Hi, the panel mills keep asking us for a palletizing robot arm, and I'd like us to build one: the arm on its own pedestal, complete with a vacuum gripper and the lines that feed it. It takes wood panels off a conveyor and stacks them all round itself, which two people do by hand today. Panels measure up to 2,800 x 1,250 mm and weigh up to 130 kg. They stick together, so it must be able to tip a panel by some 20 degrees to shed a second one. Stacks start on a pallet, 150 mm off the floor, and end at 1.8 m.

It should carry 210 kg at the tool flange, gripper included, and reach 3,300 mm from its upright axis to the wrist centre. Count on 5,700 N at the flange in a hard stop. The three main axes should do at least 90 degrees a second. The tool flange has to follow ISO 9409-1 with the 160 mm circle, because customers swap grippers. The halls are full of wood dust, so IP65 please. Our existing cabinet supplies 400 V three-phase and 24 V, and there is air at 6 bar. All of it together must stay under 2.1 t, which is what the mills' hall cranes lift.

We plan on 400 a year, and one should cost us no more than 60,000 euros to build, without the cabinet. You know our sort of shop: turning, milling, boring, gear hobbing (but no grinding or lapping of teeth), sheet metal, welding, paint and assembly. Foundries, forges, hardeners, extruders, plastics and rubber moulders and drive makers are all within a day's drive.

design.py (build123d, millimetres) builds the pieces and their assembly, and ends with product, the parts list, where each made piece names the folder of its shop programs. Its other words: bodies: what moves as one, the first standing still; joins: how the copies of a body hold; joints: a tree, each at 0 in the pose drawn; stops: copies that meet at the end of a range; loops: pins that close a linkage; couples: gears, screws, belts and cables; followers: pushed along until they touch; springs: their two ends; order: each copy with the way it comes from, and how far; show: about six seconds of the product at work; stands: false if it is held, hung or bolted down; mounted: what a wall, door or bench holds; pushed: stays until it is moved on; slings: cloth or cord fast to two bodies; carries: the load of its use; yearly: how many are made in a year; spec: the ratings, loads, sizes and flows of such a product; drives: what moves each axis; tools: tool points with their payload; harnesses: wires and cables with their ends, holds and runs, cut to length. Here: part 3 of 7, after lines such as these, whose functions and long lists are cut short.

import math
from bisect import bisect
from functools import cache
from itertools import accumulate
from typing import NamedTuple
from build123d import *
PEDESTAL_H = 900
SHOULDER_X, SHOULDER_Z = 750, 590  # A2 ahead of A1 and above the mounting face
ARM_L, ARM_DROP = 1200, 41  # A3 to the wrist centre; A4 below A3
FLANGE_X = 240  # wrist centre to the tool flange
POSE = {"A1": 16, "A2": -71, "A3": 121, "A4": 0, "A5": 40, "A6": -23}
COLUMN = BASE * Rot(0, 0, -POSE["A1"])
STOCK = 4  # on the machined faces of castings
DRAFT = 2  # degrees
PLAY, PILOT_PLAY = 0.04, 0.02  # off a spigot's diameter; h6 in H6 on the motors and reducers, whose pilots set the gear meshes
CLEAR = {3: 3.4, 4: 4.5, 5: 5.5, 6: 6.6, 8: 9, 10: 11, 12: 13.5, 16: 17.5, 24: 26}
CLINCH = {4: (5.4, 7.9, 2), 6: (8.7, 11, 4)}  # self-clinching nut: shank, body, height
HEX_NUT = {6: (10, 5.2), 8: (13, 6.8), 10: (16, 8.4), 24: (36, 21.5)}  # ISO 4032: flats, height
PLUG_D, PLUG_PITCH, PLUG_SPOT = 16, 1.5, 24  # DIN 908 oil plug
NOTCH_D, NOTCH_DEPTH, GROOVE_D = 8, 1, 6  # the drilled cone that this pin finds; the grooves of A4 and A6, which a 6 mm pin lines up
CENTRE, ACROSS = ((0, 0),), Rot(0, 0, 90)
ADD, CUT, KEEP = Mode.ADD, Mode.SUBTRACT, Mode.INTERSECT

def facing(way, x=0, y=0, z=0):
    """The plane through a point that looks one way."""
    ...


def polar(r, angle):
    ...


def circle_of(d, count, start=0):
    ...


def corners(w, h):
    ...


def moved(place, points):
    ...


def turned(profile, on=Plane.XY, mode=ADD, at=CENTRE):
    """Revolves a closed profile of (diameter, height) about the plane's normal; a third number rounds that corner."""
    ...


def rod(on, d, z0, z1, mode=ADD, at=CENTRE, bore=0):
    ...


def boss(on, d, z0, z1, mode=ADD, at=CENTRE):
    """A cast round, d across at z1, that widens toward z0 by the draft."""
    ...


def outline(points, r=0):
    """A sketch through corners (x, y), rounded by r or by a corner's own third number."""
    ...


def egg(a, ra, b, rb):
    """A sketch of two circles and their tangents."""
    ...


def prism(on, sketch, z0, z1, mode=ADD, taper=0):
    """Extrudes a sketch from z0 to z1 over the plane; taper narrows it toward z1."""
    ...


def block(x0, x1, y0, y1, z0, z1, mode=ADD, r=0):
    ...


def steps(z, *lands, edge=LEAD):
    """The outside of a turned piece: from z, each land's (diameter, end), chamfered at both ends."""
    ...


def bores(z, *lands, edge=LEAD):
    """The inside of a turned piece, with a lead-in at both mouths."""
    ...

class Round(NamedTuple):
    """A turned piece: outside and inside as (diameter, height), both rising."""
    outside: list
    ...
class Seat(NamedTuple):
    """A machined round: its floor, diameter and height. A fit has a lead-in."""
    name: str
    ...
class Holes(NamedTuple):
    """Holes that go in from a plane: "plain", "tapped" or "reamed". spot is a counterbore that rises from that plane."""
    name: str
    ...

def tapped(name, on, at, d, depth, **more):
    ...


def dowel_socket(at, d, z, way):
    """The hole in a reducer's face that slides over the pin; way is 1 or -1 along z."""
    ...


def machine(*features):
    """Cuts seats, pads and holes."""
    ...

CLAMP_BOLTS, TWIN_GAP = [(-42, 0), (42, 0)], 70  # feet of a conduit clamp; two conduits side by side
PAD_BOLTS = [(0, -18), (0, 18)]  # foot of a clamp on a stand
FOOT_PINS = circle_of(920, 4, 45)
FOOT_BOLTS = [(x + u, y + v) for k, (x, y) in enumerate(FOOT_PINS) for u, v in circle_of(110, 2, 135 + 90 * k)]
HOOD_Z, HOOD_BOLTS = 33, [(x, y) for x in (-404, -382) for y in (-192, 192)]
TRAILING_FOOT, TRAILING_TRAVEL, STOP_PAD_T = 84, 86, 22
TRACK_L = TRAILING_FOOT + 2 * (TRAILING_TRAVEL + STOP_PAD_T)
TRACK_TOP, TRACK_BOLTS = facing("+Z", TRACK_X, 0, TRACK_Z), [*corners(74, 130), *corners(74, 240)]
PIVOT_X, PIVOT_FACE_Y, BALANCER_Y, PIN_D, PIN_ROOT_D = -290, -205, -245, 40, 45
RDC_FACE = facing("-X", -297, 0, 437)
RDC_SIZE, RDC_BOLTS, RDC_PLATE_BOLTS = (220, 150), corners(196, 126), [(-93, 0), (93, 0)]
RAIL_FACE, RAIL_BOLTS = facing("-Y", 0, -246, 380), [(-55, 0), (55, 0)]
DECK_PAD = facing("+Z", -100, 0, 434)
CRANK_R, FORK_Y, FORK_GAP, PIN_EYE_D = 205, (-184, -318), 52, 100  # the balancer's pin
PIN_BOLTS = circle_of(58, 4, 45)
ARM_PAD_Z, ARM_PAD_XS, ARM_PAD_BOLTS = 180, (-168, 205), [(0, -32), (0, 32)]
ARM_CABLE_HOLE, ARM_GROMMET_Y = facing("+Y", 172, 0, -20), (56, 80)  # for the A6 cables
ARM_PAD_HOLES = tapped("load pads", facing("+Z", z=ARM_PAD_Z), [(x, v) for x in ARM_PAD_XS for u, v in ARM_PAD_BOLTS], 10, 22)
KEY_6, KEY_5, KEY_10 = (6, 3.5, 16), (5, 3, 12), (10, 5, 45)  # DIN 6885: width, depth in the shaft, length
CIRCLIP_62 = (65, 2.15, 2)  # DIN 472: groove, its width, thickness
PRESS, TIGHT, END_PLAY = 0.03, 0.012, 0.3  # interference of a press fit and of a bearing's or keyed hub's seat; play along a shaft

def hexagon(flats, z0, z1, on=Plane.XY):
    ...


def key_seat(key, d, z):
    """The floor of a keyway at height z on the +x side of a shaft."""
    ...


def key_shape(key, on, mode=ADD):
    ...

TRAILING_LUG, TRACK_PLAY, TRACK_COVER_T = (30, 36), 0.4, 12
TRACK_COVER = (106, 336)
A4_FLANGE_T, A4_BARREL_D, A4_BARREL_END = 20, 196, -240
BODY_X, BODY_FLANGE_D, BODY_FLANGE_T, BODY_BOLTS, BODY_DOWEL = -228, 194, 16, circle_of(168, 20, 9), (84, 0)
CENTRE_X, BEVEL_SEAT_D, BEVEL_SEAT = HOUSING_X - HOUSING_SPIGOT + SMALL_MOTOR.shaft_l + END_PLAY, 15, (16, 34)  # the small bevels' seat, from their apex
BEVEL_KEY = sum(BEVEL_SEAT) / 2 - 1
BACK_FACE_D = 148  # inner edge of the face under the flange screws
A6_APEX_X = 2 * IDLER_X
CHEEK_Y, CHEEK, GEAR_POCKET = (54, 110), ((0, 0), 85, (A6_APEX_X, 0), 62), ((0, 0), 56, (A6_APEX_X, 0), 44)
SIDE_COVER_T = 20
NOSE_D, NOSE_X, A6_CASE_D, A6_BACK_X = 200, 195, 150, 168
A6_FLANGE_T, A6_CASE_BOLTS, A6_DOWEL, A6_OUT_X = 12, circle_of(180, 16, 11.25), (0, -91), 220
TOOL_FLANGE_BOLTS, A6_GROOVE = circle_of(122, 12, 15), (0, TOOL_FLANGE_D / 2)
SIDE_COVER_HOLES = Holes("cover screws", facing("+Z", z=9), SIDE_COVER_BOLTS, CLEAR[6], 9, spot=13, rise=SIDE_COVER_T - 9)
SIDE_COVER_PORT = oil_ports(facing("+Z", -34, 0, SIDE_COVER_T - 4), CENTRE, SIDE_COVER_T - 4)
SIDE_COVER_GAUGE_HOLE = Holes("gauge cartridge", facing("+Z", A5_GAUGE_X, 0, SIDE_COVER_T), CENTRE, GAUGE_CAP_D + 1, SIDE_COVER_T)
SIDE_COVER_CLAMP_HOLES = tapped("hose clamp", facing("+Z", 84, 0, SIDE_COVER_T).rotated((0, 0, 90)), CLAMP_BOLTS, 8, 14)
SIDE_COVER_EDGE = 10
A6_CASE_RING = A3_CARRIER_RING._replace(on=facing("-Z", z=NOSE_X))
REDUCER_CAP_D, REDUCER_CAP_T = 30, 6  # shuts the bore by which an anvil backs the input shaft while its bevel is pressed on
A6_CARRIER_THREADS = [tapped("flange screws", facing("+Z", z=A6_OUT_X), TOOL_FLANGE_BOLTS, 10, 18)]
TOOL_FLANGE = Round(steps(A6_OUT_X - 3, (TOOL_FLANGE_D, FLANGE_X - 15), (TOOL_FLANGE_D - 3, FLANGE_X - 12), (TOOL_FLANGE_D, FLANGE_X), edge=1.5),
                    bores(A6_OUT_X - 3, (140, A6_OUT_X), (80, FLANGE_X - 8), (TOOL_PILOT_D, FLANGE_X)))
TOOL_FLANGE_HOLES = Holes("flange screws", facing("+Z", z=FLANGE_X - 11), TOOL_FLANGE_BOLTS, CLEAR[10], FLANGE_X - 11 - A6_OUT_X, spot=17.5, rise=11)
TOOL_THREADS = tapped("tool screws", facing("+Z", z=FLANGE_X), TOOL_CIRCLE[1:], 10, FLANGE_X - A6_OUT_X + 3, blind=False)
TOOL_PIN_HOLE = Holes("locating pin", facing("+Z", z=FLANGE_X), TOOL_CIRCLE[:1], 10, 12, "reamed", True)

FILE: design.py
def side_cover_casting():
    with BuildPart() as casting:
        prism(Plane.XY, egg(*CHEEK), -STOCK, SIDE_COVER_T, taper=DRAFT)
        fillet(casting.edges().group_by(Axis.Z)[-1], SIDE_COVER_EDGE)
    return casting.part


def make_side_cover():
    casting = side_cover_casting()
    with BuildPart() as cover:
        add(casting)
        split(bisect_by=Plane.XY)
        machine(SIDE_COVER_HOLES, SIDE_COVER_PORT, SIDE_COVER_GAUGE_HOLE, SIDE_COVER_CLAMP_HOLES)
    return cover.part


def make_a6_reducer_case():
    with BuildPart() as case:
        Round(steps(A6_BACK_X, (A6_CASE_D - PILOT_PLAY, NOSE_X), (NOSE_D - 2, NOSE_X + A6_FLANGE_T), (162, A6_OUT_X - 4)), bores(A6_BACK_X, (26.1, A6_BACK_X + 5), (140.1, A6_OUT_X - 4))).revolve()
        rod(Plane.XY, CLEAR[8], NOSE_X, NOSE_X + A6_FLANGE_T, CUT, A6_CASE_BOLTS)
        dowel_socket(A6_DOWEL, 6, NOSE_X, 1)
        rod(Plane.XY, GROOVE_D, NOSE_X, NOSE_X + A6_FLANGE_T, CUT, [A6_GROOVE])
        machine(A6_CASE_RING)
    return case.part


def make_a6_reducer_carrier():
    with BuildPart() as carrier:
        Round(steps(A6_BACK_X + 5.2, (140 - PLAY, A6_OUT_X))).revolve()
        rod(Plane.XY, 26.1, A6_BACK_X, A6_OUT_X, CUT)
        rod(Plane.XY, REDUCER_CAP_D, A6_OUT_X - REDUCER_CAP_T, A6_OUT_X, CUT)
        machine(*A6_CARRIER_THREADS)
    return carrier.part


def make_a6_reducer_input():
    with BuildPart() as shaft:
        Round(steps(BEVEL_SEAT[0], (BEVEL_SEAT_D + TIGHT, BEVEL_SEAT[1]), (26, A6_OUT_X - 10.2 - A6_APEX_X))).revolve()
        key_shape(KEY_5, key_seat(KEY_5, BEVEL_SEAT_D, BEVEL_KEY))
    return shaft.part


def make_tool_flange():
    with BuildPart() as flange:
        TOOL_FLANGE.revolve()
        rod(Plane.XY, GROOVE_D, NOSE_X, FLANGE_X, CUT, [A6_GROOVE])
        machine(TOOL_FLANGE_HOLES, TOOL_THREADS, TOOL_PIN_HOLE)
    return flange.part


# ---------------------------------------------------------------- Counterbalancer (x from the rear pivot toward the link arm)
CRANK = Vector(SHOULDER_X - PIVOT_X, 0) + Vector(polar(CRANK_R, 90 - POSE["A2"]))
CYLINDER = COLUMN * Pos(PIVOT_X, BALANCER_Y, SHOULDER_Z) * Rot(0, -math.degrees(math.atan2(CRANK.Y, CRANK.X)), 0)
ROD_END = CYLINDER * Pos(CRANK.length, 0, 0)
# The whole stroke pushes 0.6 l into the accumulator. Filled to 182 bar, it reaches 232 bar slowly, 272 in one fast swing, and 296 if that starts at 40 C.
TUBE_D, TUBE_WALL, TUBE_BORE, ROD_D = 70, 10, 50.2, 25  # honed out of a stock tube
HEAD_W, HEAD_X, HEAD_Z = 90, (521, 581), (-84, 165)
HEAD_COLLAR_D, HEAD_COLLAR_X = 86, 503  # round the tube
TUBE_X = (42, HEAD_X[0] + 12)  # it ends in a socket of the head, behind the oil ways, so one fillet weld seals it
SQUEEZE = 0.7  # of a seal, on its diameter
PLAIN_BEARING = (PIN_D, 62, 28)  # GE40
REAR_EYE = Round(steps(-38, (116, 38), edge=2), bores(-38, (54, -PLAIN_BEARING[2] / 2), (PLAIN_BEARING[1] - 2 * PRESS, 38)))
NIPPLE_THREAD, NIPPLE_SEAT = (10, 1, 6), facing("+Y", 0, REAR_EYE.outside[1][0] / 2)
REAR_EYE_HOLES = [tapped("grease nipple", NIPPLE_SEAT, CENTRE, NIPPLE_THREAD[0], 9, fine=NIPPLE_THREAD[1]), Holes("grease way", NIPPLE_SEAT, CENTRE, 4, 28)]
BELLOWS_X, BELLOWS_CUFF, ROD_CUFF = HEAD_X[1] + 36, (58, 14), (ROD_D + 5, 14)  # cuffs: diameter, length
BELLOWS_FOLDS, BELLOWS_DS = 24, (38, 70)  # 770 of wall, for a span of 126 to 526
WIPER = (ROD_D, ROD_D + 10, 7)  # in the gland's mouth
GLAND_NECK_D, GLAND_END = 54, HEAD_X[1] + 34
REST_X, REST_D, ACCUMULATOR_D = 348, 24, 168
OIL_X, ACCUMULATOR_Z, GAUGE_Z, VALVE_Z = 546, 135, 100, -60
GLAND_BOLTS, GLAND_T = corners(62, 62), 16
GLAND = Round(steps(HEAD_X[1] - 24, (TUBE_BORE - 0.1, HEAD_X[1] - 16), (TUBE_BORE - 4.8, HEAD_X[1] - 12), (TUBE_BORE - 0.1, HEAD_X[1]), (114, HEAD_X[1] + GLAND_T), (GLAND_NECK_D, GLAND_END)),
              bores(HEAD_X[1] - 24, (ROD_D + 10, HEAD_X[1] - 16), (ROD_D + 0.08, GLAND_END - WIPER[2] - 1), (WIPER[1], GLAND_END)))
GLAND_HOLES = Holes("gland screws", facing("+Z", z=HEAD_X[1] + GLAND_T), GLAND_BOLTS, CLEAR[10], GLAND_T)
ROD_X, ROD_THREAD = (-716, -78), (ROD_D, 1.5, 32)  # the plain length, from the rod's eye; diameter, pitch and length of its threads
PISTON = Round(steps(ROD_X[0] - 52, (TUBE_BORE - 0.1, ROD_X[0] - 22), (TUBE_BORE - 4.8, ROD_X[0] - 18), (TUBE_BORE - 0.1, ROD_X[0] - 10), (TUBE_BORE - 10, ROD_X[0])))  # at full stroke its lands stay 12 short of the head
PISTON_THREAD = tapped("rod", facing("+Z", z=ROD_X[0]), CENTRE, ROD_THREAD[0], ROD_THREAD[2] + 3, fine=ROD_THREAD[1])
ROD_EYE_W, ROD_EYE_D = 45, 88
ROD_EYE_THREAD = tapped("rod", facing("-X", ROD_X[1]), CENTRE, ROD_THREAD[0], ROD_THREAD[2] + 2, fine=ROD_THREAD[1])
ROD_EYE_SEATS = [Seat("shoulder", facing("+Z", z=-ROD_EYE_W / 2 - 1), 54, ROD_EYE_W + 1), Seat("bearing seat", facing("+Z", z=-PLAIN_BEARING[2] / 2), PLAIN_BEARING[1] - PRESS, (ROD_EYE_W + PLAIN_BEARING[2]) / 2, True)]
ROD_EYE_GROOVE = Seat("circlip groove", facing("+Z", z=PLAIN_BEARING[2] / 2), *CIRCLIP_62[:2])
ROD_EYE_FLANK = Vector(-52, -26), Vector(-24, -ROD_EYE_D / 2)  # the lower slope of the eye, where the fork leaves a grease gun room
ROD_NIPPLE_SEAT = Plane((ROD_EYE_FLANK[0] + ROD_EYE_FLANK[1]) / 2, x_dir=(0, 0, 1), z_dir=(ROD_EYE_FLANK[1] - ROD_EYE_FLANK[0]).cross(Vector(0, 0, 1)))
ROD_EYE_HOLES = [holes._replace(on=ROD_NIPPLE_SEAT) for holes in REAR_EYE_HOLES]
EYE_SPACER = Round(steps(PLAIN_BEARING[2] / 2, (46, FORK_GAP / 2 - END_PLAY), edge=0.3), bores(PLAIN_BEARING[2] / 2, (PIN_D + 0.1, FORK_GAP / 2 - END_PLAY), edge=0.3))  # faced to suit the fork

ROD_ENDS = (ROD_X[0] - ROD_THREAD[2], ROD_X[1] + ROD_THREAD[2])
PISTON_ROD = Round(steps(ROD_ENDS[0], (ROD_D, ROD_ENDS[1]), edge=1))
PIN_SEATS = (PIN_ROOT_D + 2 * PRESS, PIN_D + 2 * TIGHT)  # in the column; in a plain bearing, m6
REAR_PIN = Round(steps(-118, (PIN_SEATS[0], -PLAIN_BEARING[2] / 2), (PIN_SEATS[1], PLAIN_BEARING[2] / 2)))
CAP_BOLTS = [(0, -10), (0, 10)]
REAR_PIN_HOLES = tapped("cap screws", facing("+Z", z=PLAIN_BEARING[2] / 2), CAP_BOLTS, 8, 16)
PIVOT_CAP = Round(steps(PLAIN_BEARING[2] / 2, (46, 40), (88, 46), edge=1.5))
PIVOT_CAP_HOLES = Holes("cap screws", facing("+Z", z=46), CAP_BOLTS, CLEAR[8], 32)
CRANK_PIN_D = PIN_D - PILOT_PLAY  # g6: it is pushed in by hand, and its flange holds it
CRANK_PIN = Round(steps(FORK_Y[1] - FORK_Y[0] + 6, (CRANK_PIN_D, 0), (74, 8)))
CRANK_PIN_HOLES = Holes("pin screws", facing("+Z", z=8), PIN_BOLTS, CLEAR[6], 8)
HEAD_GLAND_HOLES = tapped("gland screws", facing("+X", HEAD_X[1]), GLAND_BOLTS, 10, 22)
# ISO 9974 ports; each fitting and plug comes with its sealing ring.
HEAD_PORTS = {"accumulator": tapped("accumulator port", facing("-X", HEAD_X[0], 0, ACCUMULATOR_Z), CENTRE, 22, 19, fine=1.5),
              "gauge": tapped("gauge port", facing("-Y", OIL_X, -HEAD_W / 2, GAUGE_Z), CENTRE, PLUG_D, 15, fine=PLUG_PITCH),
              "vent": tapped("filling port", facing("+Z", OIL_X, 0, HEAD_Z[1]), CENTRE, PLUG_D, 15, fine=PLUG_PITCH),
              "valve": tapped("bursting disc port", facing("-X", HEAD_X[0], 0, VALVE_Z), CENTRE, PLUG_D, 19, fine=PLUG_PITCH),
              "test": tapped("test port", facing("-Y", OIL_X, -HEAD_W / 2, VALVE_Z + 6), CENTRE, PLUG_D, 15, fine=PLUG_PITCH),
              "drain": tapped("drain port", facing("-Z", OIL_X, 0, HEAD_Z[0]), CENTRE, PLUG_D, 15, fine=PLUG_PITCH)}
OIL_WAY_D = 13
HEAD_WAYS = [Holes("oil way", HEAD_PORTS[port].on, CENTRE, d, depth, blind=True)
             for port, d, depth in (("vent", OIL_WAY_D, HEAD_Z[1] - TUBE_BORE / 2 + 2), ("drain", OIL_WAY_D, 2 - HEAD_Z[0] - TUBE_BORE / 2), ("gauge", 6, HEAD_W / 2), ("test", 6, HEAD_W / 2))]
HEAD_CUTS = [Seat("gland bore", facing("+X", HEAD_X[0] - 1), TUBE_BORE, HEAD_X[1] - HEAD_X[0] + 1, True), Seat("tube socket", facing("-X", TUBE_X[1]), TUBE_D + 0.1, TUBE_X[1] - HEAD_COLLAR_X, True),
             HEAD_GLAND_HOLES, *HEAD_PORTS.values(), *HEAD_WAYS]
TUBE_VENT = Holes("breather", facing("-Z", 58, 0, -TUBE_D / 2), CENTRE, 6, (TUBE_D - TUBE_BORE) / 2 + 1)  # behind the piston


def make_balancer_eye():
    with BuildPart() as eye:
        REAR_EYE.revolve()
        block(TUBE_X[0], 70, -50, 50, -50, 50, CUT)
        machine(*REAR_EYE_HOLES)
    return eye.part


def make_grease_nipple():
    d, _, long = NIPPLE_THREAD
    with BuildPart() as nipple:
        Round(steps(-long, (d, 0), (7, 14), (11, 24))).revolve()
        hexagon(11, 0, 8)
    return nipple.part


def make_balancer_tube():
    with BuildPart() as tube:
        rod(facing("+X"), TUBE_D, *TUBE_X, bore=TUBE_BORE)
        machine(TUBE_VENT)
    return tube.part


def make_balancer_head():
    with BuildPart() as head:
        block(*HEAD_X, -HEAD_W / 2, HEAD_W / 2, *HEAD_Z)
        rod(facing("+X"), HEAD_COLLAR_D, HEAD_COLLAR_X, HEAD_X[0])
        machine(*HEAD_CUTS)
    return head.part


def make_gland():
    with BuildPart() as gland:
        GLAND.revolve()
        machine(GLAND_HOLES)
    return gland.part


def make_piston():
    with BuildPart() as piston:
        PISTON.revolve()
        machine(PISTON_THREAD)
    return piston.part


def make_piston_rod():
    with BuildPart() as piston_rod:
        PISTON_ROD.revolve()
    return piston_rod.part


def rod_eye_outline():
    r, (neck, hip) = ROD_EYE_D / 2, ROD_EYE_FLANK
    lower = [(ROD_X[1], neck.Y, 3), (neck.X, neck.Y, 14), (hip.X, hip.Y, 30), (r, -r, r - 1)]
    return outline([*lower, *((x, -y, radius) for x, y, radius in lower[::-1])])


def make_rod_eye():
    with BuildPart() as eye:
        prism(Plane.XY, rod_eye_outline(), -ROD_EYE_W / 2, ROD_EYE_W / 2)
        machine(*ROD_EYE_SEATS, ROD_EYE_GROOVE, ROD_EYE_THREAD, *ROD_EYE_HOLES)
    return eye.part


def make_rear_pin():
    with BuildPart() as pin:
        REAR_PIN.revolve()
        machine(REAR_PIN_HOLES)
    return pin.part


def make_pivot_cap():
    with BuildPart() as cap:
        PIVOT_CAP.revolve()
        machine(PIVOT_CAP_HOLES)
    return cap.part


def make_crank_pin():
    with BuildPart() as pin:
        CRANK_PIN.revolve()
        machine(CRANK_PIN_HOLES)
    return pin.part


def make_accumulator():
    with BuildPart() as vessel:
        turned([(10, -14), (22, -14), (22, 0), (44, 0), (44, 22), (ACCUMULATOR_D, 22, 60), (ACCUMULATOR_D, 276, 64), (36, 276), (36, 290), (0, 290),
                (0, 268), (152, 268, 56), (152, 30, 52), (10, 30)])
        hexagon(46, 2, 18)
        rod(Plane.XY, 10, 0, 20, CUT)
    return vessel.part


def make_accumulator_rest():
    with BuildPart() as rest:
        rod(Plane.XY, REST_D, 0, ACCUMULATOR_Z - ACCUMULATOR_D / 2 + SQUEEZE)
        rod(facing("+X"), TUBE_D, -REST_D, REST_D, CUT)
    return rest.part


def make_pressure_gauge():
    with BuildPart() as gauge:
        Round(steps(-12, (PLUG_D, 0), (20, 16), (63, 44), edge=2)).revolve()
        hexagon(22, 0, 12)
        rod(Plane.XY, 55, 42, 44, CUT)
    return gauge.part


def make_screw_in_valve(length):
    with BuildPart() as valve:
        Round(steps(-12, (PLUG_D, 0), (22, length), edge=1.5)).revolve()
        hexagon(24, 0, 14)
    return valve.part


def make_bellows():
    (cuff, long), (neck, short), count = BELLOWS_CUFF, ROD_CUFF, 2 * BELLOWS_FOLDS
    start, end = BELLOWS_X, CRANK.length + ROD_X[1] - short
    ridge = [(BELLOWS_DS[k % 2], start + (end - start) * k / count) for k in range(1, count)]
    with BuildPart() as bellows:
        turned([(cuff, start - long), (cuff, start), *ridge, (neck, end), (neck, end + short), (ROD_D - SQUEEZE, end + short), (ROD_D - SQUEEZE, end - 1),
                *((d - 7, z) for d, z in ridge[::-1]), (GLAND_NECK_D - SQUEEZE, start), (GLAND_NECK_D - SQUEEZE, start - long)])
    return bellows.part


def make_bellows_clamp(cuff):
    bore = cuff[0] - 0.4
    with BuildPart() as clamp:
        rod(Plane.XY, bore + 1.6, -4.5, 4.5)
        Round(steps(-9, (10, 9), (7, 16))).revolve(facing("+X", 0, bore / 2 + 5))  # worm
        rod(Plane.XY, bore, -6, 6, CUT)
    return clamp.part


# ---------------------------------------------------------------- Sheet metal
class Leaf(NamedTuple):
    """A flat of a sheet: its sketch, its holes (x, y, d), and flaps (from, to, angle, leaf) that fold to the left of an edge."""
    sketch: Face
    holes: list = ()
    flaps: list = ()

    @property
    def face(self):
        return self.sketch.make_holes([Pos(x, y) * Wire.make_circle(d / 2) for x, y, d in self.holes]) if self.holes else self.sketch


def edge_frame(a, b):
    return Pos(*a) * Rot(0, 0, math.degrees(math.atan2(b[1] - a[1], b[0] - a[0])))


def drilled(points, d):
    return [(x, y, d) for x, y in points]


def disc(d):
    return Face(Wire.make_circle(d / 2))


class Sheet(NamedTuple):
    t: float
    leaf: Leaf
    r: float = 0  # inside radius of the bends

    def flap_frame(self, a, b, angle):
        height = self.t + self.r if angle > 0 else -self.r
        return edge_frame(a, b) * Pos(0, 0, height) * Rot(angle, 0, 0) * Pos(0, 0, -height)

    def fold(self, leaf=None, frame=Location()):
        leaf = leaf or self.leaf
        add(frame * Solid.extrude(leaf.face, (0, 0, self.t)))
        for a, b, angle, flap in leaf.flaps:
            edge, height = frame * edge_frame(a, b), self.t + self.r if angle > 0 else -self.r
            section = Plane.XZ * outline([(0, 0), (math.dist(a, b), 0), (math.dist(a, b), self.t), (0, self.t)])
            add(edge * Solid.revolve(section, abs(angle), Axis((0, 0, height), (angle, 0, 0))))
            self.fold(flap, frame * self.flap_frame(a, b, angle))


def make_sheet(sheet, *holes):
    with BuildPart() as part:
        sheet.fold()
        if holes:
            machine(*holes)
    return part.part


class BoxTube(NamedTuple):
    """A length of box tube along x, about its middle."""
    w: float
    h: float
    wall: float
    length: float
    holes: list = ()


def make_box_tube(tube):
    with BuildPart() as part:
        with BuildSketch(Plane.YZ):
            RectangleRounded(tube.w, tube.h, tube.wall + 1)
            RectangleRounded(tube.w - 2 * tube.wall, tube.h - 2 * tube.wall, 1, mode=CUT)
        extrude(amount=tube.length / 2, both=True)
        if tube.holes:
            machine(*tube.holes)
    return part.part


def make_tube_plug(tube):
    with BuildPart() as plug:
        prism(Plane.YZ, outline(corners(tube.w, tube.h), tube.wall + 1), 0, 4)
        prism(Plane.YZ, outline(corners(tube.w - 2 * tube.wall - 0.2, tube.h - 2 * tube.wall - 0.2), 2), -12, 0)
    return plug.part


# ---------------------------------------------------------------- Pedestal and energy chain
PLATE_T, SHELL_D, SHELL_T, SHELL_SEAM = 25, 820, 12, 0.2  # the seam's gap in degrees
# One chain brings the cabinet's lines from the floor duct round the pedestal and up to the connector box. Each link's divider has a ball, which sits in the next one's socket.
CHAIN_W, CHAIN_H, CHAIN_PITCH, SLAT_W, CHAIN_WALL, DIVIDER_T, BALL_D, BALL_PLAY = 230, 70, 52, 30, 8, 28, 20, 0.1
CHAIN_R, CHAIN_START, CHAIN_LUG_T = 675, 263, 6  # the bearing of its lower end
CHAIN_CONDUIT_D, CHAIN_WAYS, CHAIN_SEPARATOR = 39, (-83, -37, 37, 83), 60
CHAIN_WING = [(0, -35), (13, -35, 6), (45, 64, 3), (37, 67, 3), (8, -22), (0, -22)]  # out from the link's side, and up
# The links in turn, each with the degrees by which it rises from the one before: front run, upright bend, upper run, and the curl on to the post.
CHAIN = [("foot", 0), *[("winged", 0)] * 12, ("closed", 0), *[("closed", 16)] * 3, ("open", 16), ("closed", 16), *[("open", 0), ("closed", 0)] * 3, ("open", -16), *[("closed", -16)] * 4,
         *[("closed", 0)] * 27, *[("winged", 0)] * 16, *[("winged", -18)] * 4, ("head", -18)]
SHELF_T, SHELF_R, SHELF_ARC = 5, (570, 780), 59.9  # one shelf lies under the front run, and three on arms under the upper run
SHELF_BEARINGS, SHELF_ARM = (235, 135, 75, 15), BoxTube(40, 40, 3, 360)
POST, POST_PLATE_T, POST_OUT = BoxTube(50, 50, 3, 510), 8, 172
POST_H, POST_BOLTS, CHAIN_FOOT_BOLTS = POST.length + 2 * POST_PLATE_T, [(-42, 0), (42, 0)], [(-42, -150), (-2, -150)]


def chain_places():
    """Each link's place: its socket at the origin, x along the chain, y away from the pedestal."""
    places, bearing, z = [], CHAIN_START, PLATE_T + SHELF_T + CHAIN_H / 2
    for slope in accumulate(rise for _, rise in CHAIN):
        ahead, up = polar(CHAIN_PITCH, slope)
        half = math.degrees(math.asin(ahead / 2 / CHAIN_R))
        places.append(Rot(0, 0, bearing) * Pos(CHAIN_R, 0, z) * Rot(0, 0, -90 - half) * Rot(0, -slope, 0))
        bearing, z = bearing - 2 * half, z + up
    return places


def ring_sector(radii, arc):
    inner, outer = ([polar(r, side * arc / 2) for side in (-1, 0, 1)] for r in radii)
    return Face(Wire([Edge.make_three_point_arc(*outer), Edge.make_line(outer[2], inner[2]), Edge.make_three_point_arc(*inner[::-1]), Edge.make_line(inner[0], outer[0])]))


CHAIN_AT = chain_places()
LINKS_AT = {kind: [place for (other, _), place in zip(CHAIN, CHAIN_AT) if other == kind] for kind, _ in CHAIN}
SHELF_Z = max(place.position.Z for place in CHAIN_AT) - CHAIN_H / 2 - SHELF_T
SHELVES = [Rot(0, 0, bearing) * Pos(0, 0, SHELF_Z if k else PLATE_T) for k, bearing in enumerate(SHELF_BEARINGS)]
POST_AT = CHAIN_AT[-1] * Pos(CHAIN_AT[-1].position.Z, POST_OUT) * Rot(0, -90, 0)
CHAIN_SHELF = Sheet(SHELF_T, Leaf(ring_sector(SHELF_R, SHELF_ARC)))
FLOOR_PLATE = Sheet(PLATE_T, Leaf(disc(1250), [(0, 0, 600), *drilled(circle_of(1130, 8, 22.5), 26)]))
FLOOR_PLATE_HOLES = tapped("chain ends", facing("+Z", z=PLATE_T), moved(CHAIN_AT[0], CHAIN_FOOT_BOLTS), 8, PLATE_T, blind=False)
TOP_PLATE = Sheet(PLATE_T, Leaf(disc(1100), [(0, 0, 560), *drilled(FOOT_BOLTS, CLEAR[24])]))
TOP_PLATE_HOLES = Holes("locating pins", facing("+Z", z=PLATE_T), FOOT_PINS[::2], 20, PLATE_T, "reamed")
POST_FOOT = Sheet(POST_PLATE_T, Leaf(outline(corners(150, 150), 10), [(0, 0, 12), *drilled(corners(110, 110), 13)]))
POST_HEAD = Sheet(POST_PLATE_T, Leaf(outline(corners(110, 70), 8)))
POST_HEAD_HOLES = tapped("chain end", facing("+Z", z=POST_PLATE_T), POST_BOLTS, 8, POST_PLATE_T, blind=False)


def make_pedestal_shell():
    with BuildPart() as shell:
        with BuildSketch(Plane.XZ):
            with Locations((SHELL_D / 2, 0)):
                Rectangle(SHELL_T, PEDESTAL_H - 2 * PLATE_T, align=(Align.MAX, Align.MIN))
        revolve(axis=Axis.Z, revolution_arc=360 - SHELL_SEAM)
    return shell.part


SUPPLY_D = 22
SUPPLY_CLIPS = [Rot(0, 0, bearing) * Pos(SHELL_D / 2 + SUPPLY_D, 0, z) for bearing, z in ((-16, 700), (-16, 420), (2, 700))]


def make_cable_clip():
    with BuildPart() as clip:
        prism(Plane.XY, egg((0, 0), SUPPLY_D / 2 + 3, (-SUPPLY_D, 0), 8), -10, 10)
        rod(Plane.XY, SUPPLY_D, -10, 10, CUT)
        rod(Plane.XY, SHELL_D, -10, 10, CUT, [(-SHELL_D / 2 - SUPPLY_D, 0)])
    return clip.part


def make_chain_link(kind):
    """An open link has no upper crossbar; a winged one has a finger at each side; the end links grip the four conduits and have a lug."""
    half, top, end = CHAIN_W / 2, CHAIN_H / 2, SLAT_W / 2
    with BuildPart() as link:
        prism(Plane.YZ, outline(corners(CHAIN_W, CHAIN_H), 5), -end, end)
        for s in (-1, 1):
            if kind in ("foot", "head"):
                rod(Plane.YZ, CHAIN_CONDUIT_D, -end, end, CUT, [(y, 0) for y in CHAIN_WAYS if s * y > 0])
            else:
                block(-end, end, s * DIVIDER_T / 2, s * (half - CHAIN_WALL), CHAIN_WALL - top, top - CHAIN_WALL * (kind != "open"), CUT)
            if kind in ("closed", "winged"):  # a separator between each two conduits
                block(-4, 4, s * CHAIN_SEPARATOR - 1, s * CHAIN_SEPARATOR + 1, -top, top)
            if kind == "winged":
                prism(Plane.YZ, outline([(s * (half + (y or -CHAIN_WALL)), *rest) for y, *rest in CHAIN_WING]), -end, end)
            if kind in ("closed", "open"):  # a cheek laps the next link's side
                nose = CHAIN_PITCH - 6 + 3 * s
                prism(Plane.XZ, outline([(6, 6 - top), (end + 2, 6 - top), (nose, -4, 12), (nose, 14, 12), (end + 12, top - 6), (6, top - 6)]), -s * (half + 3), -s * (half + 7))
                block(6, end, s * half, s * (half + 3), 6 - top, top - 6)
        if kind != "head":
            rod(Plane.YZ, BALL_D / 2, 0, CHAIN_PITCH)
            with Locations(Plane.YZ.offset(CHAIN_PITCH)):
                Sphere(BALL_D / 2)
        if kind != "foot":
            with Locations(Plane.YZ):
                Sphere((BALL_D + BALL_PLAY) / 2, mode=CUT)
            turned([(0, 0), (DIVIDER_T - 3, -9), (DIVIDER_T - 3, -end), (0, -end)], Plane.YZ, CUT)
        if kind == "foot":
            block(-56, end, -166, -half, -top - SHELF_T, CHAIN_LUG_T - top, r=6)
            block(-end, end, -half - CHAIN_WALL, CHAIN_WALL - half, -top, CHAIN_LUG_T - top)
            rod(Plane.XY, CLEAR[8], -top - SHELF_T, 0, CUT, CHAIN_FOOT_BOLTS)
        if kind == "head":
            seat = Plane(CHAIN_AT[-1].inverse() * POST_AT).offset(POST_H)
            prism(seat, outline([(-top + 5, half - 6 - POST_OUT), (top - 5, half - 6 - POST_OUT), (55, -14, 8), (55, 14, 8), (-55, 14, 8), (-55, -14, 8)]), 0, CHAIN_LUG_T + SHELF_T)
            rod(seat, CLEAR[8], 0, CHAIN_LUG_T + SHELF_T, CUT, POST_BOLTS)
    return link.part


# ---------------------------------------------------------------- Connector box behind the base
HOOD_T, HOOD_HALF, HOOD_TOP, HOOD_X = 3, 176, 335, (-470, -250)
HOOD_FLAT = HOOD_HALF - 2 * HOOD_T
HOOD_SIDE = [(HOOD_X[0], HOOD_TOP - 2 * HOOD_T), (HOOD_X[0], 322), (-570, 50, 6), (-415, 50), (-415, HOOD_Z + 2 * HOOD_T), (-371, HOOD_Z + 2 * HOOD_T), (-371, 50),
             (-248, 200), (-248, 236, 4), (-312, 236, 8), (-312, 298, 8), (HOOD_X[1], 298, 4), (HOOD_X[1], HOOD_TOP - 2 * HOOD_T)]  # x, z; the notch lets the A1 dog pass
PANEL = Plane((-515, 0, 186), x_dir=(0, -1, 0), z_dir=(*polar(1, 160)[:1], 0, polar(1, 160)[1]))
PANEL_HALF, PANEL_H, PANEL_EAR = HOOD_FLAT - HOOD_T - 0.2, 284, 16
PANEL_SCREWS = [PANEL.from_local_coords((0, v, -HOOD_T - PANEL_EAR)) for v in (-105, 105)]
SOCKETS = {"motor": (-50, -20), "data": (60, 70), "media": (40, -45)}  # on the panel
SOCKET_SIZES = {"motor": (72, 150, 64), "data": (48, 48, 30), "media": (72, 110, 64)}  # flange, and the hole behind it
SOCKET_BACK, DATA_PLUG_L, HOOD_GLAND, EARTH_STUD = 12, 72, facing("-Y", z=66), (-120, -90)
# Inside, a nut holds the stud, and a washer and a second nut clamp the earth lead's lug on it. Outside, another pair takes the cabinet's conductor.
STUD_L, STUD_COLLAR, LUG_T, EARTH_WASHER = 24, 6, 1.5, (8.4, 16, 1.6)
LUG_SEATS = [facing("-Z", *EARTH_STUD, -HEX_NUT[8][1] - LUG_T), facing("+Z", *EARTH_STUD, HOOD_T + STUD_COLLAR)]
TRACK_COVER_SHEET = Sheet(TRACK_COVER_T, Leaf(outline(corners(*TRACK_COVER), 46).make_holes([outline(corners(TRAILING_LUG[0] + 2, TRACK_L - TRAILING_FOOT + TRAILING_LUG[1] - 16), 4).outer_wire()]),
                                              drilled(TRACK_BOLTS, CLEAR[10])))


def socket_bolts(kind):
    w, h, _ = SOCKET_SIZES[kind]
    return corners(w - 12, h - 12)


def hood_side(s):
    """The left (s = 1) or right wall with its foot."""
    start = HOOD_X[s < 0]
    flat = lambda x, z, *r: (s * (x - start), HOOD_TOP - 2 * HOOD_T - z, *r)
    a, b = sorted((flat(*HOOD_SIDE[4]), flat(*HOOD_SIDE[5])))
    foot = Leaf(outline([(0, 0), (b[0] - a[0], 0), (b[0] - a[0], 28, 4), (0, 28, 4)]), [(flat(x, 0)[0] - a[0], y - HOOD_HALF - HOOD_T, CLEAR[8]) for x, y in HOOD_BOLTS if y > 0])
    return Leaf(outline([flat(*p) for p in HOOD_SIDE]), [(*flat(p.X, p.Z), CLEAR[6]) for p in PANEL_SCREWS], [(a, b, 90, foot)])


HOOD = Sheet(HOOD_T, Leaf(outline([(HOOD_X[0], -HOOD_FLAT), (HOOD_X[1], -HOOD_FLAT), (HOOD_X[1], HOOD_FLAT), (HOOD_X[0], HOOD_FLAT)]), (),
                          [((HOOD_X[s < 0], s * HOOD_FLAT), (HOOD_X[s > 0], s * HOOD_FLAT), -90, hood_side(s)) for s in (1, -1)]), HOOD_T)
CONNECTOR_PANEL = Sheet(HOOD_T, Leaf(outline(corners(2 * PANEL_HALF, PANEL_H)), [(*SOCKETS[k], SOCKET_SIZES[k][2]) for k in SOCKETS],
                                     [((s * PANEL_HALF, s * PANEL_H / 2), (s * PANEL_HALF, -s * PANEL_H / 2), -90, Leaf(outline([(0, 0), (PANEL_H, 0), (PANEL_H - 14, 28, 4), (14, 28, 4)]))) for s in (1, -1)]), HOOD_T)
PANEL_SOCKET_HOLES = Holes("socket nuts", facing("+Z", z=HOOD_T), [(x + u, y + v) for k, (x, y) in SOCKETS.items() for u, v in socket_bolts(k)], CLINCH[4][0], HOOD_T)
PANEL_EAR_HOLES = [Holes("hood nuts", facing(way, s * (PANEL_HALF + 2 * HOOD_T), 0, -HOOD_T - PANEL_EAR), [(-105, 0), (105, 0)], CLINCH[6][0], HOOD_T) for way, s in (("+X", 1), ("-X", -1))]
PANEL_EARTH_HOLE = Holes("earth stud", facing("+Z", z=HOOD_T), [EARTH_STUD], CLEAR[8], HOOD_T)
PANEL_HOLES = [PANEL_SOCKET_HOLES, *PANEL_EAR_HOLES, PANEL_EARTH_HOLE]


def make_panel_socket(kind):
    """A panel socket with the hood of the cabinet's cable on it."""
    w, h, hole = SOCKET_SIZES[kind]
    with BuildPart() as socket:
        prism(Plane.XY, outline(corners(w, h), 5), 0, 4)
        rod(Plane.XY, CLEAR[4], 0, 4, CUT, socket_bolts(kind))
        rod(Plane.XY, hole - 2, -SOCKET_BACK, 0)
        if kind == "data":
            Round(steps(4, (26, 24), (30, 44), (24, DATA_PLUG_L), edge=2)).revolve()
        else:
            prism(Plane.XY, outline(corners(w - 14, h - 26), 6), 4, 30)
            prism(Plane.XY, outline(corners(w - 18, h - 30), 8), 30, 96, taper=4)
            block(-w / 2 + 2, w / 2 - 2, -14, 14, 16, 42, r=3)  # locking levers
            Round(steps(0, (34, h / 2), (26, h / 2 + 16), edge=2)).revolve(HOOD_GLAND)
    return socket.part


def make_earth_stud():
    with BuildPart() as stud:
        rod(Plane.XY, 8, -STUD_L, STUD_L)
        hexagon(13, 0, STUD_COLLAR)
    return stud.part


# ---------------------------------------------------------------- Resolver converter box (z away from the column
GASKET_T, GASKET_GAP, RDC_DEPTH, RDC_WALL, RDC_LUG, LIMITER_D = 3, 2, 84, 3, 4, 8
RDC_PLATE_T = 5
RDC_BOX = RDC_FACE.offset(RDC_PLATE_T + GASKET_GAP)
LIMITER = Round(steps(0, (LIMITER_D, GASKET_GAP + RDC_LUG), (13, GASKET_GAP + RDC_LUG + 1), edge=0), bores(0, (6.4, GASKET_GAP + RDC_LUG + 1), edge=0))
BOARD_T, STANDOFF_H, STANDOFF_STUD = 1.6, 10, 4
CONVERTER_SIZE, CONVERTER_BOLTS, CONVERTER_AT = (150, 80), [(-70, -34), (0, -34), (70, -34), (-70, 22), (0, 31), (70, 22)], Pos(0, 28)
MEMORY_SIZE, MEMORY_BOLTS, MEMORY_AT = (56, 26), [(-23, 0), (23, 0)], Pos(90, 0) * ACROSS
CONVERTER_SOCKETS = [(x, 14) for x in range(-54, 55, 18)]  # six resolvers, and the cabinet's line
DATA_NETS, MEMORY_NETS = ["+24V", "GND", "TX_P", "TX_N", "RX_P", "RX_N"], ["+3V3", "GND", "SDA", "SCL"]
# A split frame grips each cable and earths its bared screen all round to the plate; the finished plugs pass the window behind it.
ENTRY_Y, ENTRY_SIZE, ENTRY_WINDOW = -36, (150, 46, 15), (120, 28)
RDC_ENTRIES, RDC_CABLE_D = [(x, ENTRY_Y) for x, _ in CONVERTER_SOCKETS], 6.5
ENTRY_BOLTS = [(x, ENTRY_Y + y) for x, y in corners(134, 28)]
RDC_PLATE = Sheet(RDC_PLATE_T, Leaf(outline(corners(*RDC_SIZE), 11).make_holes([Pos(0, ENTRY_Y) * outline(corners(*ENTRY_WINDOW), 5).outer_wire()]),
                                    drilled(RDC_BOLTS, CLEAR[6]) + drilled(RDC_PLATE_BOLTS, CLEAR[5])))
RDC_ENTRY_HOLES = tapped("cable entry", facing("+Z", z=RDC_PLATE_T), ENTRY_BOLTS, 4, RDC_PLATE_T, blind=False)
RDC_BOARD_HOLES = tapped("standoffs", RDC_ENTRY_HOLES.on, moved(CONVERTER_AT, CONVERTER_BOLTS) + moved(MEMORY_AT, MEMORY_BOLTS), 3, RDC_PLATE_T, blind=False)
STANDOFF_THREAD = tapped("board screw", facing("+Z", z=STANDOFF_H), CENTRE, 3, 6)
VENT_THREAD = (12, 1.5, 9)
RDC_VENT_HOLES = Holes("vents", facing("+X", RDC_SIZE[0] / 2 - 1).rotated((0, -1, 0)), [(-27, 32), (27, 32)], VENT_THREAD[0] + 0.5, RDC_WALL)
RDC_GASKET = Sheet(GASKET_T, Leaf(outline(corners(*RDC_SIZE), 11).make_holes([outline(corners(RDC_SIZE[0] - 24, RDC_SIZE[1] - 24), 48).outer_wire()]), drilled(RDC_BOLTS, LIMITER_D + 0.5)))


def resolver_nets(k):
    return ["EXC_P", "EXC_N", f"SIN{k}_P", f"SIN{k}_N", f"COS{k}_P", f"COS{k}_N", f"TEMP{k}", "GND"]


def notched(w, h, notch, r):
    """A rectangle whose corners give way to four screws."""
    quarter = [(w / 2, h / 2 - notch, r), (w / 2 - notch, h / 2 - notch, 13 - r), (w / 2 - notch, h / 2, r)]
    return outline([(sx * x, sy * y, r) for sx, sy in corners(2, 2) for x, y, r in quarter[::int(sx * sy)]])


def converter_moulding():
    w, h = RDC_SIZE
    with BuildPart() as room:
        prism(Plane.XY, notched(w - 2 - 2 * RDC_WALL, h - 2 - 2 * RDC_WALL, 20, 4), 0, RDC_DEPTH - RDC_WALL, taper=1)
        fillet(room.edges().group_by(Axis.Z)[-1], RDC_WALL / 2)
    with BuildPart() as box:
        prism(Plane.XY, notched(w - 2, h - 2, 20, 7), 0, RDC_DEPTH, taper=1)
        fillet(box.edges().group_by(Axis.Z)[-1], 4)
        prism(Plane.XY, outline(corners(w, h), 11), 0, RDC_LUG, taper=1)
        add(room.part, mode=CUT)
        boss(Plane.XY, LIMITER_D + 0.6, RDC_LUG + 1, 0, CUT, RDC_BOLTS)
    return box.part


def make_converter_box():
    moulding = converter_moulding()
    with BuildPart() as box:
        add(moulding)
        machine(RDC_VENT_HOLES)
    return box.part


def make_box_vent():
    d, _, long = VENT_THREAD
    with BuildPart() as vent:
        Round(steps(-long, (d, 0), (16, 8))).revolve()
        hexagon(17, 0, 4)
    return vent.part


def make_vent_nut():
    with BuildPart() as nut:
        hexagon(15, 0, 3)
        rod(Plane.XY, VENT_THREAD[0], 0, 3, CUT)
    return nut.part


def make_cable_entry():
    w, h, t = ENTRY_SIZE
    with BuildPart() as frame:
        prism(facing("+Z", 0, ENTRY_Y), outline(corners(w, h), 10), 0, t)
        rod(Plane.XY, RDC_CABLE_D, 0, t, CUT, RDC_ENTRIES)
        rod(Plane.XY, CLEAR[4], 0, t, CUT, ENTRY_BOLTS)
    return frame.part


def make_board(size, bolts):
    with BuildPart() as board:
        Box(*size, BOARD_T, align=(Align.CENTER, Align.CENTER, Align.MIN))
        rod(Plane.XY, 3.2, 0, BOARD_T, CUT, bolts)
    return board.part


def make_board_standoff():
    with BuildPart() as standoff:
        hexagon(5.5, 0, STANDOFF_H)
        rod(Plane.XY, 3, -STANDOFF_STUD, 0)
        machine(STANDOFF_THREAD)
    return standoff.part


# ---------------------------------------------------------------- Conduit holders
CONDUIT_D, CLAMP_H, CLAMP_W, CLAMP_FOOT, INNER_CLAMP_H, WRIST_CLAMP_H = 56, 38, 30, 12, 62, 29
SLIM_CONDUIT_D = 48  # for the tighter loops at elbow and wrist
SLIDE_D, SLIDE_H, SLIDE_BOLTS = 78, 51, [(-60, 0), (60, 0)]  # a slide ring: its bore, the height of its middle, its feet
RAIL_T, RAIL_TOP = 5, 418
# An outrigger starts the low outer A2 loop outside the circle on which the connector box and its plugs pass as A1 turns
RAIL_CLAMPS = {"rail": Pos(-250, -352) * ACROSS, "rail in": Pos(85, -322) * ACROSS, "rail out": Pos(100, -540) * Rot(0, 0, -50) * ACROSS}
RAIL_EDGE = RAIL_FACE.origin.Y - 2 * RAIL_T - 1
RAIL_HOLES = drilled([p for place in RAIL_CLAMPS.values() for p in moved(place, CLAMP_BOLTS)], CLEAR[8])
RAIL = Sheet(RAIL_T, Leaf(outline([(-80, RAIL_EDGE), (80, RAIL_EDGE), (80, RAIL_EDGE - 6), (112, RAIL_EDGE - 6, 5), (112, -436, 30), (170, -516, 12), (70, -602, 12), (20, -542, 30),
                                   (20, -340, 30), (-190, -340, 30), (-222, -410, 12), (-278, -410, 12), (-278, RAIL_EDGE - 6, 12), (-80, RAIL_EDGE - 6)]), RAIL_HOLES,
                          [((-80, RAIL_EDGE), (80, RAIL_EDGE), -90, Leaf(outline([(0, 0), (160, 0), (160, 46, 6), (0, 46, 6)]),
                                                                       [(80 + x, RAIL_TOP - 2 * RAIL_T - 1 - RAIL_FACE.origin.Z, CLEAR[10]) for x, _ in RAIL_BOLTS]))]), RAIL_T + 1)
HOSE_BRACKET_T, HOSE_BRACKET_Z, HOSE_CLAMP_TILTS = 8, 172, (8, -26)  # the lower clamp leads the conduit off the link arm's back, the upper one in again
HOSE_BRACKET = Sheet(HOSE_BRACKET_T, Leaf(outline([(-20, -38), (20, -38), (32, HOSE_BRACKET_Z + 54), (-32, HOSE_BRACKET_Z + 54)], 8), drilled(PAD_BOLTS, CLEAR[8])))
HOSE_BRACKET_HOLES = [tapped(f"{name} clamp", facing("+Z", 0, HOSE_BRACKET_Z, HOSE_BRACKET_T).rotated((0, 0, 90 + tilt)), CLAMP_BOLTS, 8, HOSE_BRACKET_T, blind=False)
                      for name, tilt in zip(("lower", "upper"), HOSE_CLAMP_TILTS)]
ANGLE_T, ANGLE_W, COLUMN_CLAMP_Z = 4, 64, 48  # holds the cable set over A1
ANGLE_FOOT = -DECK_PAD.origin.X - INNER_CLAMP_H - 2 * ANGLE_T
CABLE_BRACKET = Sheet(ANGLE_T, Leaf(outline([(-16, -ANGLE_W / 2, 6), (ANGLE_FOOT, -ANGLE_W / 2), (ANGLE_FOOT, ANGLE_W / 2), (-16, ANGLE_W / 2, 6)]), drilled(PAD_BOLTS, CLEAR[8]),
                                    [((ANGLE_FOOT, ANGLE_W / 2), (ANGLE_FOOT, -ANGLE_W / 2), 90, Leaf(outline([(0, 0), (ANGLE_W, 0), (ANGLE_W, 56, 6), (0, 56, 6)]),
                                                                                                     [(ANGLE_W / 2 + v, COLUMN_CLAMP_Z - 2 * ANGLE_T, CLEAR[8]) for _, v in PAD_BOLTS]))]), ANGLE_T)
INNER_CLAMP_THREADS = [tapped("pad screws", facing("-Z"), [(v, u) for u, v in PAD_BOLTS], 8, 20)]


def make_conduit_clamp(gap=0, bolts=CLAMP_BOLTS, bore=CONDUIT_D, height=CLAMP_H):
    """A holder for one conduit, or for two that lie gap apart, along y."""
    half, foot = CONDUIT_D / 2 + 6 + gap / 2, bolts[1][0] + 10
    with BuildPart() as clamp:
        prism(Plane.XZ, outline([(-foot, 0), (foot, 0), (foot, CLAMP_FOOT), (half, CLAMP_FOOT), (half, 2 * height - 3, 30), (-half, 2 * height - 3, 30), (-half, CLAMP_FOOT), (-foot, CLAMP_FOOT)]),
              -CLAMP_W / 2, CLAMP_W / 2)
        rod(Plane.XZ, bore, -CLAMP_W, CLAMP_W, CUT, sorted({(-gap / 2, height), (gap / 2, height)}))
        rod(Plane.XY, CLEAR[8], 0, CLAMP_FOOT, CUT, bolts)
    return clamp.part


def make_slide_ring():
    """A hose slides through it along y, over rounded lips."""
    half, foot = SLIDE_H, SLIDE_BOLTS[1][0] + 10
    with BuildPart() as ring:
        prism(Plane.XZ, outline([(-foot, 0), (foot, 0), (foot, CLAMP_FOOT), (half, CLAMP_FOOT), (half, 2 * SLIDE_H, 48), (-half, 2 * SLIDE_H, 48), (-half, CLAMP_FOOT), (-foot, CLAMP_FOOT)]),
              -CLAMP_W / 2, CLAMP_W / 2)
        rod(Plane.XZ, SLIDE_D, -CLAMP_W, CLAMP_W, CUT, [(0, SLIDE_H)])
        fillet([edge for face in ring.faces().filter_by(Axis.Y) for mouth in face.inner_wires() for edge in mouth.edges()], 11)
        rod(Plane.XY, CLEAR[8], 0, CLAMP_FOOT, CUT, SLIDE_BOLTS)
    return ring.part


def make_arm_grommet():
    with BuildPart() as grommet:
        prism(ARM_CABLE_HOLE, egg((-22, 0), 28.5, (22, 0), 28.5), *ARM_GROMMET_Y, taper=DRAFT)
        rod(ARM_CABLE_HOLE, 17, *ARM_GROMMET_Y, CUT)
    return grommet.part


def make_inner_clamp(bore):
    half = CONDUIT_D / 2 + 6
    with BuildPart() as clamp:
        prism(Plane.XZ, outline([(-half, 0), (half, 0), (half, INNER_CLAMP_H + half, 30), (-half, INNER_CLAMP_H + half, 30)]), -CLAMP_W / 2, CLAMP_W / 2)
        rod(Plane.XZ, bore, -CLAMP_W, CLAMP_W, CUT, [(0, INNER_CLAMP_H)])
        machine(*INNER_CLAMP_THREADS)
    return clamp.part


# ---------------------------------------------------------------- Hose package on the arm
BOX_T, BOX_Z, BOX_H, LID_T = 3, 230, 130, 4
BOX_FRONT = 612
BOX_PLAN = [(BOX_FRONT, -104), (-204, -104), (-204, 58), (36, 244), (BOX_FRONT, 244)]  # open at the front
BOX_LEGS = ARM_PAD_HOLES.at
BLOWER_AT, BLOWER_H, BLOWER_D, BLOWER_FOOT = (-90, -5), 95, 170, 8
BLOWER_BOLTS = [(BLOWER_AT[0] + x, BLOWER_AT[1] + y) for x, y in corners(70, 150)]
# A formed pan under the tray covers the nuts there, so that the lines beneath can't chafe on them.
PAN_PLAN, PAN_DEPTH, PAN_T, PAN_RIM, PAN_EDGE, PAN_DRAFT = [(520, 220, 32), (70, 220, 70), (70, 72, 70), (520, 72, 114)], 42, 2, 24, 24, 4
PAN_BOLTS = [(470, 233), (160, 233), (160, 59)]
BOX_PILLARS = [*BLOWER_BOLTS, (560, -85), *PAN_BOLTS]
LID_Z = BOX_Z + BOX_T + BOX_H
# The suction hose slides through two rings on the lid: the wrist draws it out of the loop at the blower, which springs back.
# The gripper's supply is clamped to a carriage in the box: the wrist draws it out of a loop, and two springs take it back.
LID_RINGS, OUTLET_RING, STAY_CLAMP = {"lid rear": (135, 150), "lid front": (575, 175)}, (562, 100), (595, 70)
TRAY_CLAMP, LOOP_D = (400, 164), 31  # where the loop begins, in a thinner conduit
GUIDE, GUIDE_L, GUIDE_TRAVEL = Pos(136, -40, BOX_T) * Rot(0, 0, 20), 340, 170  # between the blocks that hold the carriage's rods
GUIDE_ROD_D, GUIDE_RODS, GUIDE_SEAT = 12, [(-22, 22), (22, 22)], 12
GUIDE_ROD_L = GUIDE_L + 2 * GUIDE_SEAT - END_PLAY
ROD_BLOCK, CARRIAGE = (20, 100, 32), (60, 104, 20)
ROD_BLOCK_HOLES = [Holes("rods", facing("+X"), GUIDE_RODS, GUIDE_ROD_D, GUIDE_SEAT, "reamed", True, pointed=True),
                   Holes("screws", facing("+Z", z=ROD_BLOCK[2]), [(-ROD_BLOCK[0] / 2, y) for y in (-38, 38)], CLEAR[6], ROD_BLOCK[2])]
ROD_BLOCKS = [GUIDE, GUIDE * Pos(GUIDE_L, 0) * Rot(0, 0, 180)]
CARRIAGE_TOP = facing("+Z", CARRIAGE[0] / 2, 0, ROD_BLOCK[2]).rotated((0, 0, 90))
CARRIAGE_HOLES = [Holes("rods", facing("+X", CARRIAGE[0]), GUIDE_RODS, GUIDE_ROD_D + 0.3, CARRIAGE[0]), tapped("clamp screws", CARRIAGE_TOP, CLAMP_BOLTS, 8, CARRIAGE[2], blind=False)]

CARRIAGE_STOP_D = 20
CARRIAGE_STOP = Round(steps(0, (CARRIAGE_STOP_D, ROD_BLOCK[2])))
CARRIAGE_STOP_HOLE = Holes("screw", facing("+Z", z=ROD_BLOCK[2]), CENTRE, CLEAR[6], ROD_BLOCK[2])
CARRIAGE_STOP_AT = GUIDE * Pos(CARRIAGE[0] + GUIDE_TRAVEL + CARRIAGE_STOP_D / 2, 0)
RETURN_SPRING = {"wire": 1.6, "outer": 18, "active_coils": 50, "free_length": 370, "fitted_length": GUIDE_L - CARRIAGE[0]}  # the pair pushes with 55 N at rest and 160 N drawn out
GUIDE_NUT_HOLES = Holes("guide nuts", facing("+Z", z=BOX_T), [*(p for place in ROD_BLOCKS for p in moved(place, ROD_BLOCK_HOLES[1].at)), *moved(CARRIAGE_STOP_AT, CENTRE)], CLINCH[6][0], BOX_T)
TRAY_HOLE, LID_HOLE, GROMMET_D = (468, 165), (45, 195), 40
GROMMET = Round(steps(-2, (GROMMET_D + 4, 0), (GROMMET_D, LID_T), (GROMMET_D + 4, LID_T + 2)), bores(-2, (GROMMET_D - 8, LID_T + 2)))
BULKHEAD_AT, BULKHEAD_BOLTS = (587, 208), [(-34, -14), (-34, 14)]
BOX_SIDE = facing("+Y", 0, BOX_PLAN[-1][1] + 2 * BOX_T + 1, BOX_T + BOX_H / 2)
BOX_COVER_XS, BOX_COVER_H, BOX_COVER_LAP = [(46, 170), (174, 606)], 116, 22  # over the openings in the left wall
BOX_COVERS = [Sheet(2, Leaf(outline(corners(b - a, BOX_COVER_H), 3), drilled(corners(b - a - BOX_COVER_LAP, BOX_COVER_H - 2 * BOX_COVER_LAP), CLEAR[4]))) for a, b in BOX_COVER_XS]
BOX_COVER_HOLES = Holes("cover nuts", BOX_SIDE, [(sum(xs) / 2 + x, y) for xs, cover in zip(BOX_COVER_XS, BOX_COVERS) for x, y, _ in cover.leaf.holes], CLINCH[4][0], BOX_T)
BOX_LEG = Round(steps(0, (30, BOX_Z - ARM_PAD_Z)), bores(0, (CLEAR[10], BOX_Z - ARM_PAD_Z), edge=0))
BOX_PILLAR = Round(steps(0, (20, BOX_H)))
BOX_PILLAR_HOLES = [tapped("end", facing("+Z", z=BOX_H), CENTRE, 8, 20), tapped("end", facing("-Z"), CENTRE, 8, 20)]


def across_arm(at, bolts=CLAMP_BOLTS):
    return [(at[0], at[1] + u) for u, _ in bolts]


def box_wall(k, covers=()):
    a, b = (Vector(p) for p in BOX_PLAN[k:k + 2])
    way = (b - a).normalized()
    a, b = a + way * 2, b - way * 2
    wall = outline([(0, 0), ((b - a).length, 0), ((b - a).length, BOX_H - BOX_T - 2), (0, BOX_H - BOX_T - 2)])
    for x0, x1 in covers:
        opening = outline(corners(x1 - x0 - 2 * BOX_COVER_LAP, BOX_COVER_H - 2 * BOX_COVER_LAP), 10)
        wall = wall.make_holes([Pos((x0 + x1) / 2 - a.X, BOX_H / 2 - BOX_T - 1) * opening.outer_wire()])
    return tuple(a)[:2], tuple(b)[:2], 90, Leaf(wall)


TRAY_HOLES = [*drilled(BOX_LEGS, CLEAR[10]), *drilled(BOX_PILLARS + across_arm(TRAY_CLAMP) + across_arm(STAY_CLAMP) + across_arm(OUTLET_RING, SLIDE_BOLTS), CLEAR[8]), (*TRAY_HOLE, GROMMET_D),
              *drilled([(BULKHEAD_AT[0] + x, BULKHEAD_AT[1] + y) for x, y in BULKHEAD_BOLTS], CLEAR[6])]
LID_HOLES = [*drilled(BOX_PILLARS + [p for at in LID_RINGS.values() for p in across_arm(at, SLIDE_BOLTS)], CLEAR[8]), (*LID_HOLE, GROMMET_D)]
BOX_TRAY = Sheet(BOX_T, Leaf(outline(BOX_PLAN), TRAY_HOLES, [*map(box_wall, range(3)), box_wall(3, BOX_COVER_XS)]), BOX_T + 1)
BOX_LID = Sheet(LID_T, Leaf(outline([(BOX_FRONT, -111), (-211, -111), (-211, 61), (34, 251), (BOX_FRONT, 251)], 6), LID_HOLES))
PAN_HOLES = [Holes("pillar screws", facing("+Z"), PAN_BOLTS, CLEAR[8], PAN_T), Holes("cables", facing("+Z", z=-PAN_DEPTH), [TRAY_HOLE], GROMMET_D, PAN_T)]
BLOWER_PORT, BLOWER_GLAND = facing("+Z", 95, 0, BLOWER_H).rotated((25, 4, 0)).offset(112), facing("+X", 10, 128, BLOWER_H + 30)

BRACKET = facing("+X", A4_BARREL_END - 26)  # from the wrist centre
BRACKET_T, BRACKET_D, BRACKET_SLIT, BRACKET_EAR, BRACKET_BOLTS = 25, 236, 1, 22, [(-130, 0), (130, 0)]
# Three swivel clamps sit on the stay. One is screwed to the bracket's lug; each of the others carries a hose guide on a pair of links. Their bolts squeeze the joints tight.
TONGUE_T, TONGUE_R, STAY_PIVOT, GUIDE_PIVOT, STAY_CLAMP_W = 16, 20, 56, 84, 40  # the pivots' distances from the stay and from the hose
LUG_Z, LUG_W, HOLDER_L, HOLDER_T = 126, 34, 110, 8
LUG_Y = STAY_CLAMP[1] - TONGUE_T / 2
HOSE_GUIDES = {"ring": (-52, 32, 56, 58), "trumpet": (-138, -28, 14, -12)}  # place on the stay; degrees: lean to the left, rise of the links, dip of the guide
GUIDE_SECTIONS = {"ring": [(74, -20, 9), (112, -20, 9), (112, 20, 9), (74, 20, 9)],
                  "trumpet": [(92, -55, 4), (112, -55, 3), (90, -28), (90, -16), (106, -12, 4), (106, 12, 4), (90, 16), (90, 28), (112, 55, 3), (92, 55, 4), (74, 24, 50), (74, -24, 50)]}
HOLDER_LINK = Sheet(HOLDER_T, Leaf(egg((0, 0), TONGUE_R, (HOLDER_L, 0), TONGUE_R), drilled([(0, 0), (HOLDER_L, 0)], CLEAR[10])))
BRACKET_CLAMP_HOLES = tapped("clamp screws", facing("-Y", 0, BRACKET_SLIT, BRACKET_T / 2), BRACKET_BOLTS, 10, BRACKET_EAR - BRACKET_SLIT, blind=False)
BRACKET_STAY_HOLE = tapped("stay clamp", facing("+X", LUG_Y, LUG_Z, BRACKET_T / 2), CENTRE, 10, 22)
CAP_HOLES = Holes("clamp screws", facing("-Y", 0, -BRACKET_EAR, BRACKET_T / 2), BRACKET_BOLTS, CLEAR[10], BRACKET_EAR)
STAY_TUBE, STAY_BEND, STAY_START, STAY_TAIL = (55, 3), (10, 165), STAY_CLAMP[0] - 22, 24  # angle and radius of its bend
STAY_LINE = Pos(ARM_L + BRACKET.origin.X + BRACKET_T / 2, STAY_CLAMP[1], LUG_Z - ARM_DROP) * Rot(0, STAY_BEND[0], 0) * Pos(0, 0, STAY_PIVOT)
STAY_SLOPE = (BOX_Z - CLAMP_H - STAY_LINE.position.Z - STAY_BEND[1] + polar(*STAY_BEND[::-1])[0]) / polar(1, STAY_BEND[0])[1]
STAY_LEAD = STAY_LINE.position.X - polar(STAY_SLOPE, STAY_BEND[0])[0] - polar(*STAY_BEND[::-1])[1] - STAY_START
# Each wrist axis has a loop of hose to itself. The A4 loops end on an outrigger that turns with the wrist body and reaches round the fork's right side.
# From there one wrapped bundle goes on: by the A5 loop to a clamp on the side cover, and by the A6 loop to one on the gripper
OUTRIGGER_T, OUTRIGGER_W, OUTRIGGER_ROOT, OUTRIGGER_BEND, BUNDLE_D = 8, 56, (-116, 56), 57, 38
OUTRIGGER_BOLTS, OUTRIGGER_CLAMP = BODY_BOLTS[6:9], Pos(95, 255) * Rot(0, 0, -12)
OUTRIGGER_EDGE = OUTRIGGER_ROOT, (OUTRIGGER_ROOT[0], OUTRIGGER_ROOT[1] + OUTRIGGER_W)
OUTRIGGER_ARM = Leaf(outline([(0, 0), (OUTRIGGER_W, 0), *((*p, 12) for p in moved(OUTRIGGER_CLAMP, [(28, -60), (54, -18), (54, 16), (-54, 16), (-54, -18), (-28, -60)]))]))
OUTRIGGER_FOOT = outline([*OUTRIGGER_EDGE[::-1], (*polar(100, 162), 8), (0, 0), (*polar(114, 108), 12)]) - disc(BACK_FACE_D + 1)
OUTRIGGER = Sheet(OUTRIGGER_T, Leaf(OUTRIGGER_FOOT.face(), drilled(OUTRIGGER_BOLTS, CLEAR[8]), [(*OUTRIGGER_EDGE, OUTRIGGER_BEND, OUTRIGGER_ARM)]), OUTRIGGER_T)
OUTRIGGER_HOLES = tapped("clamp screws", Plane(OUTRIGGER.flap_frame(*OUTRIGGER_EDGE, OUTRIGGER_BEND) * OUTRIGGER_CLAMP * Rot(180, 0, 0)), CLAMP_BOLTS, 8, OUTRIGGER_T, blind=False)
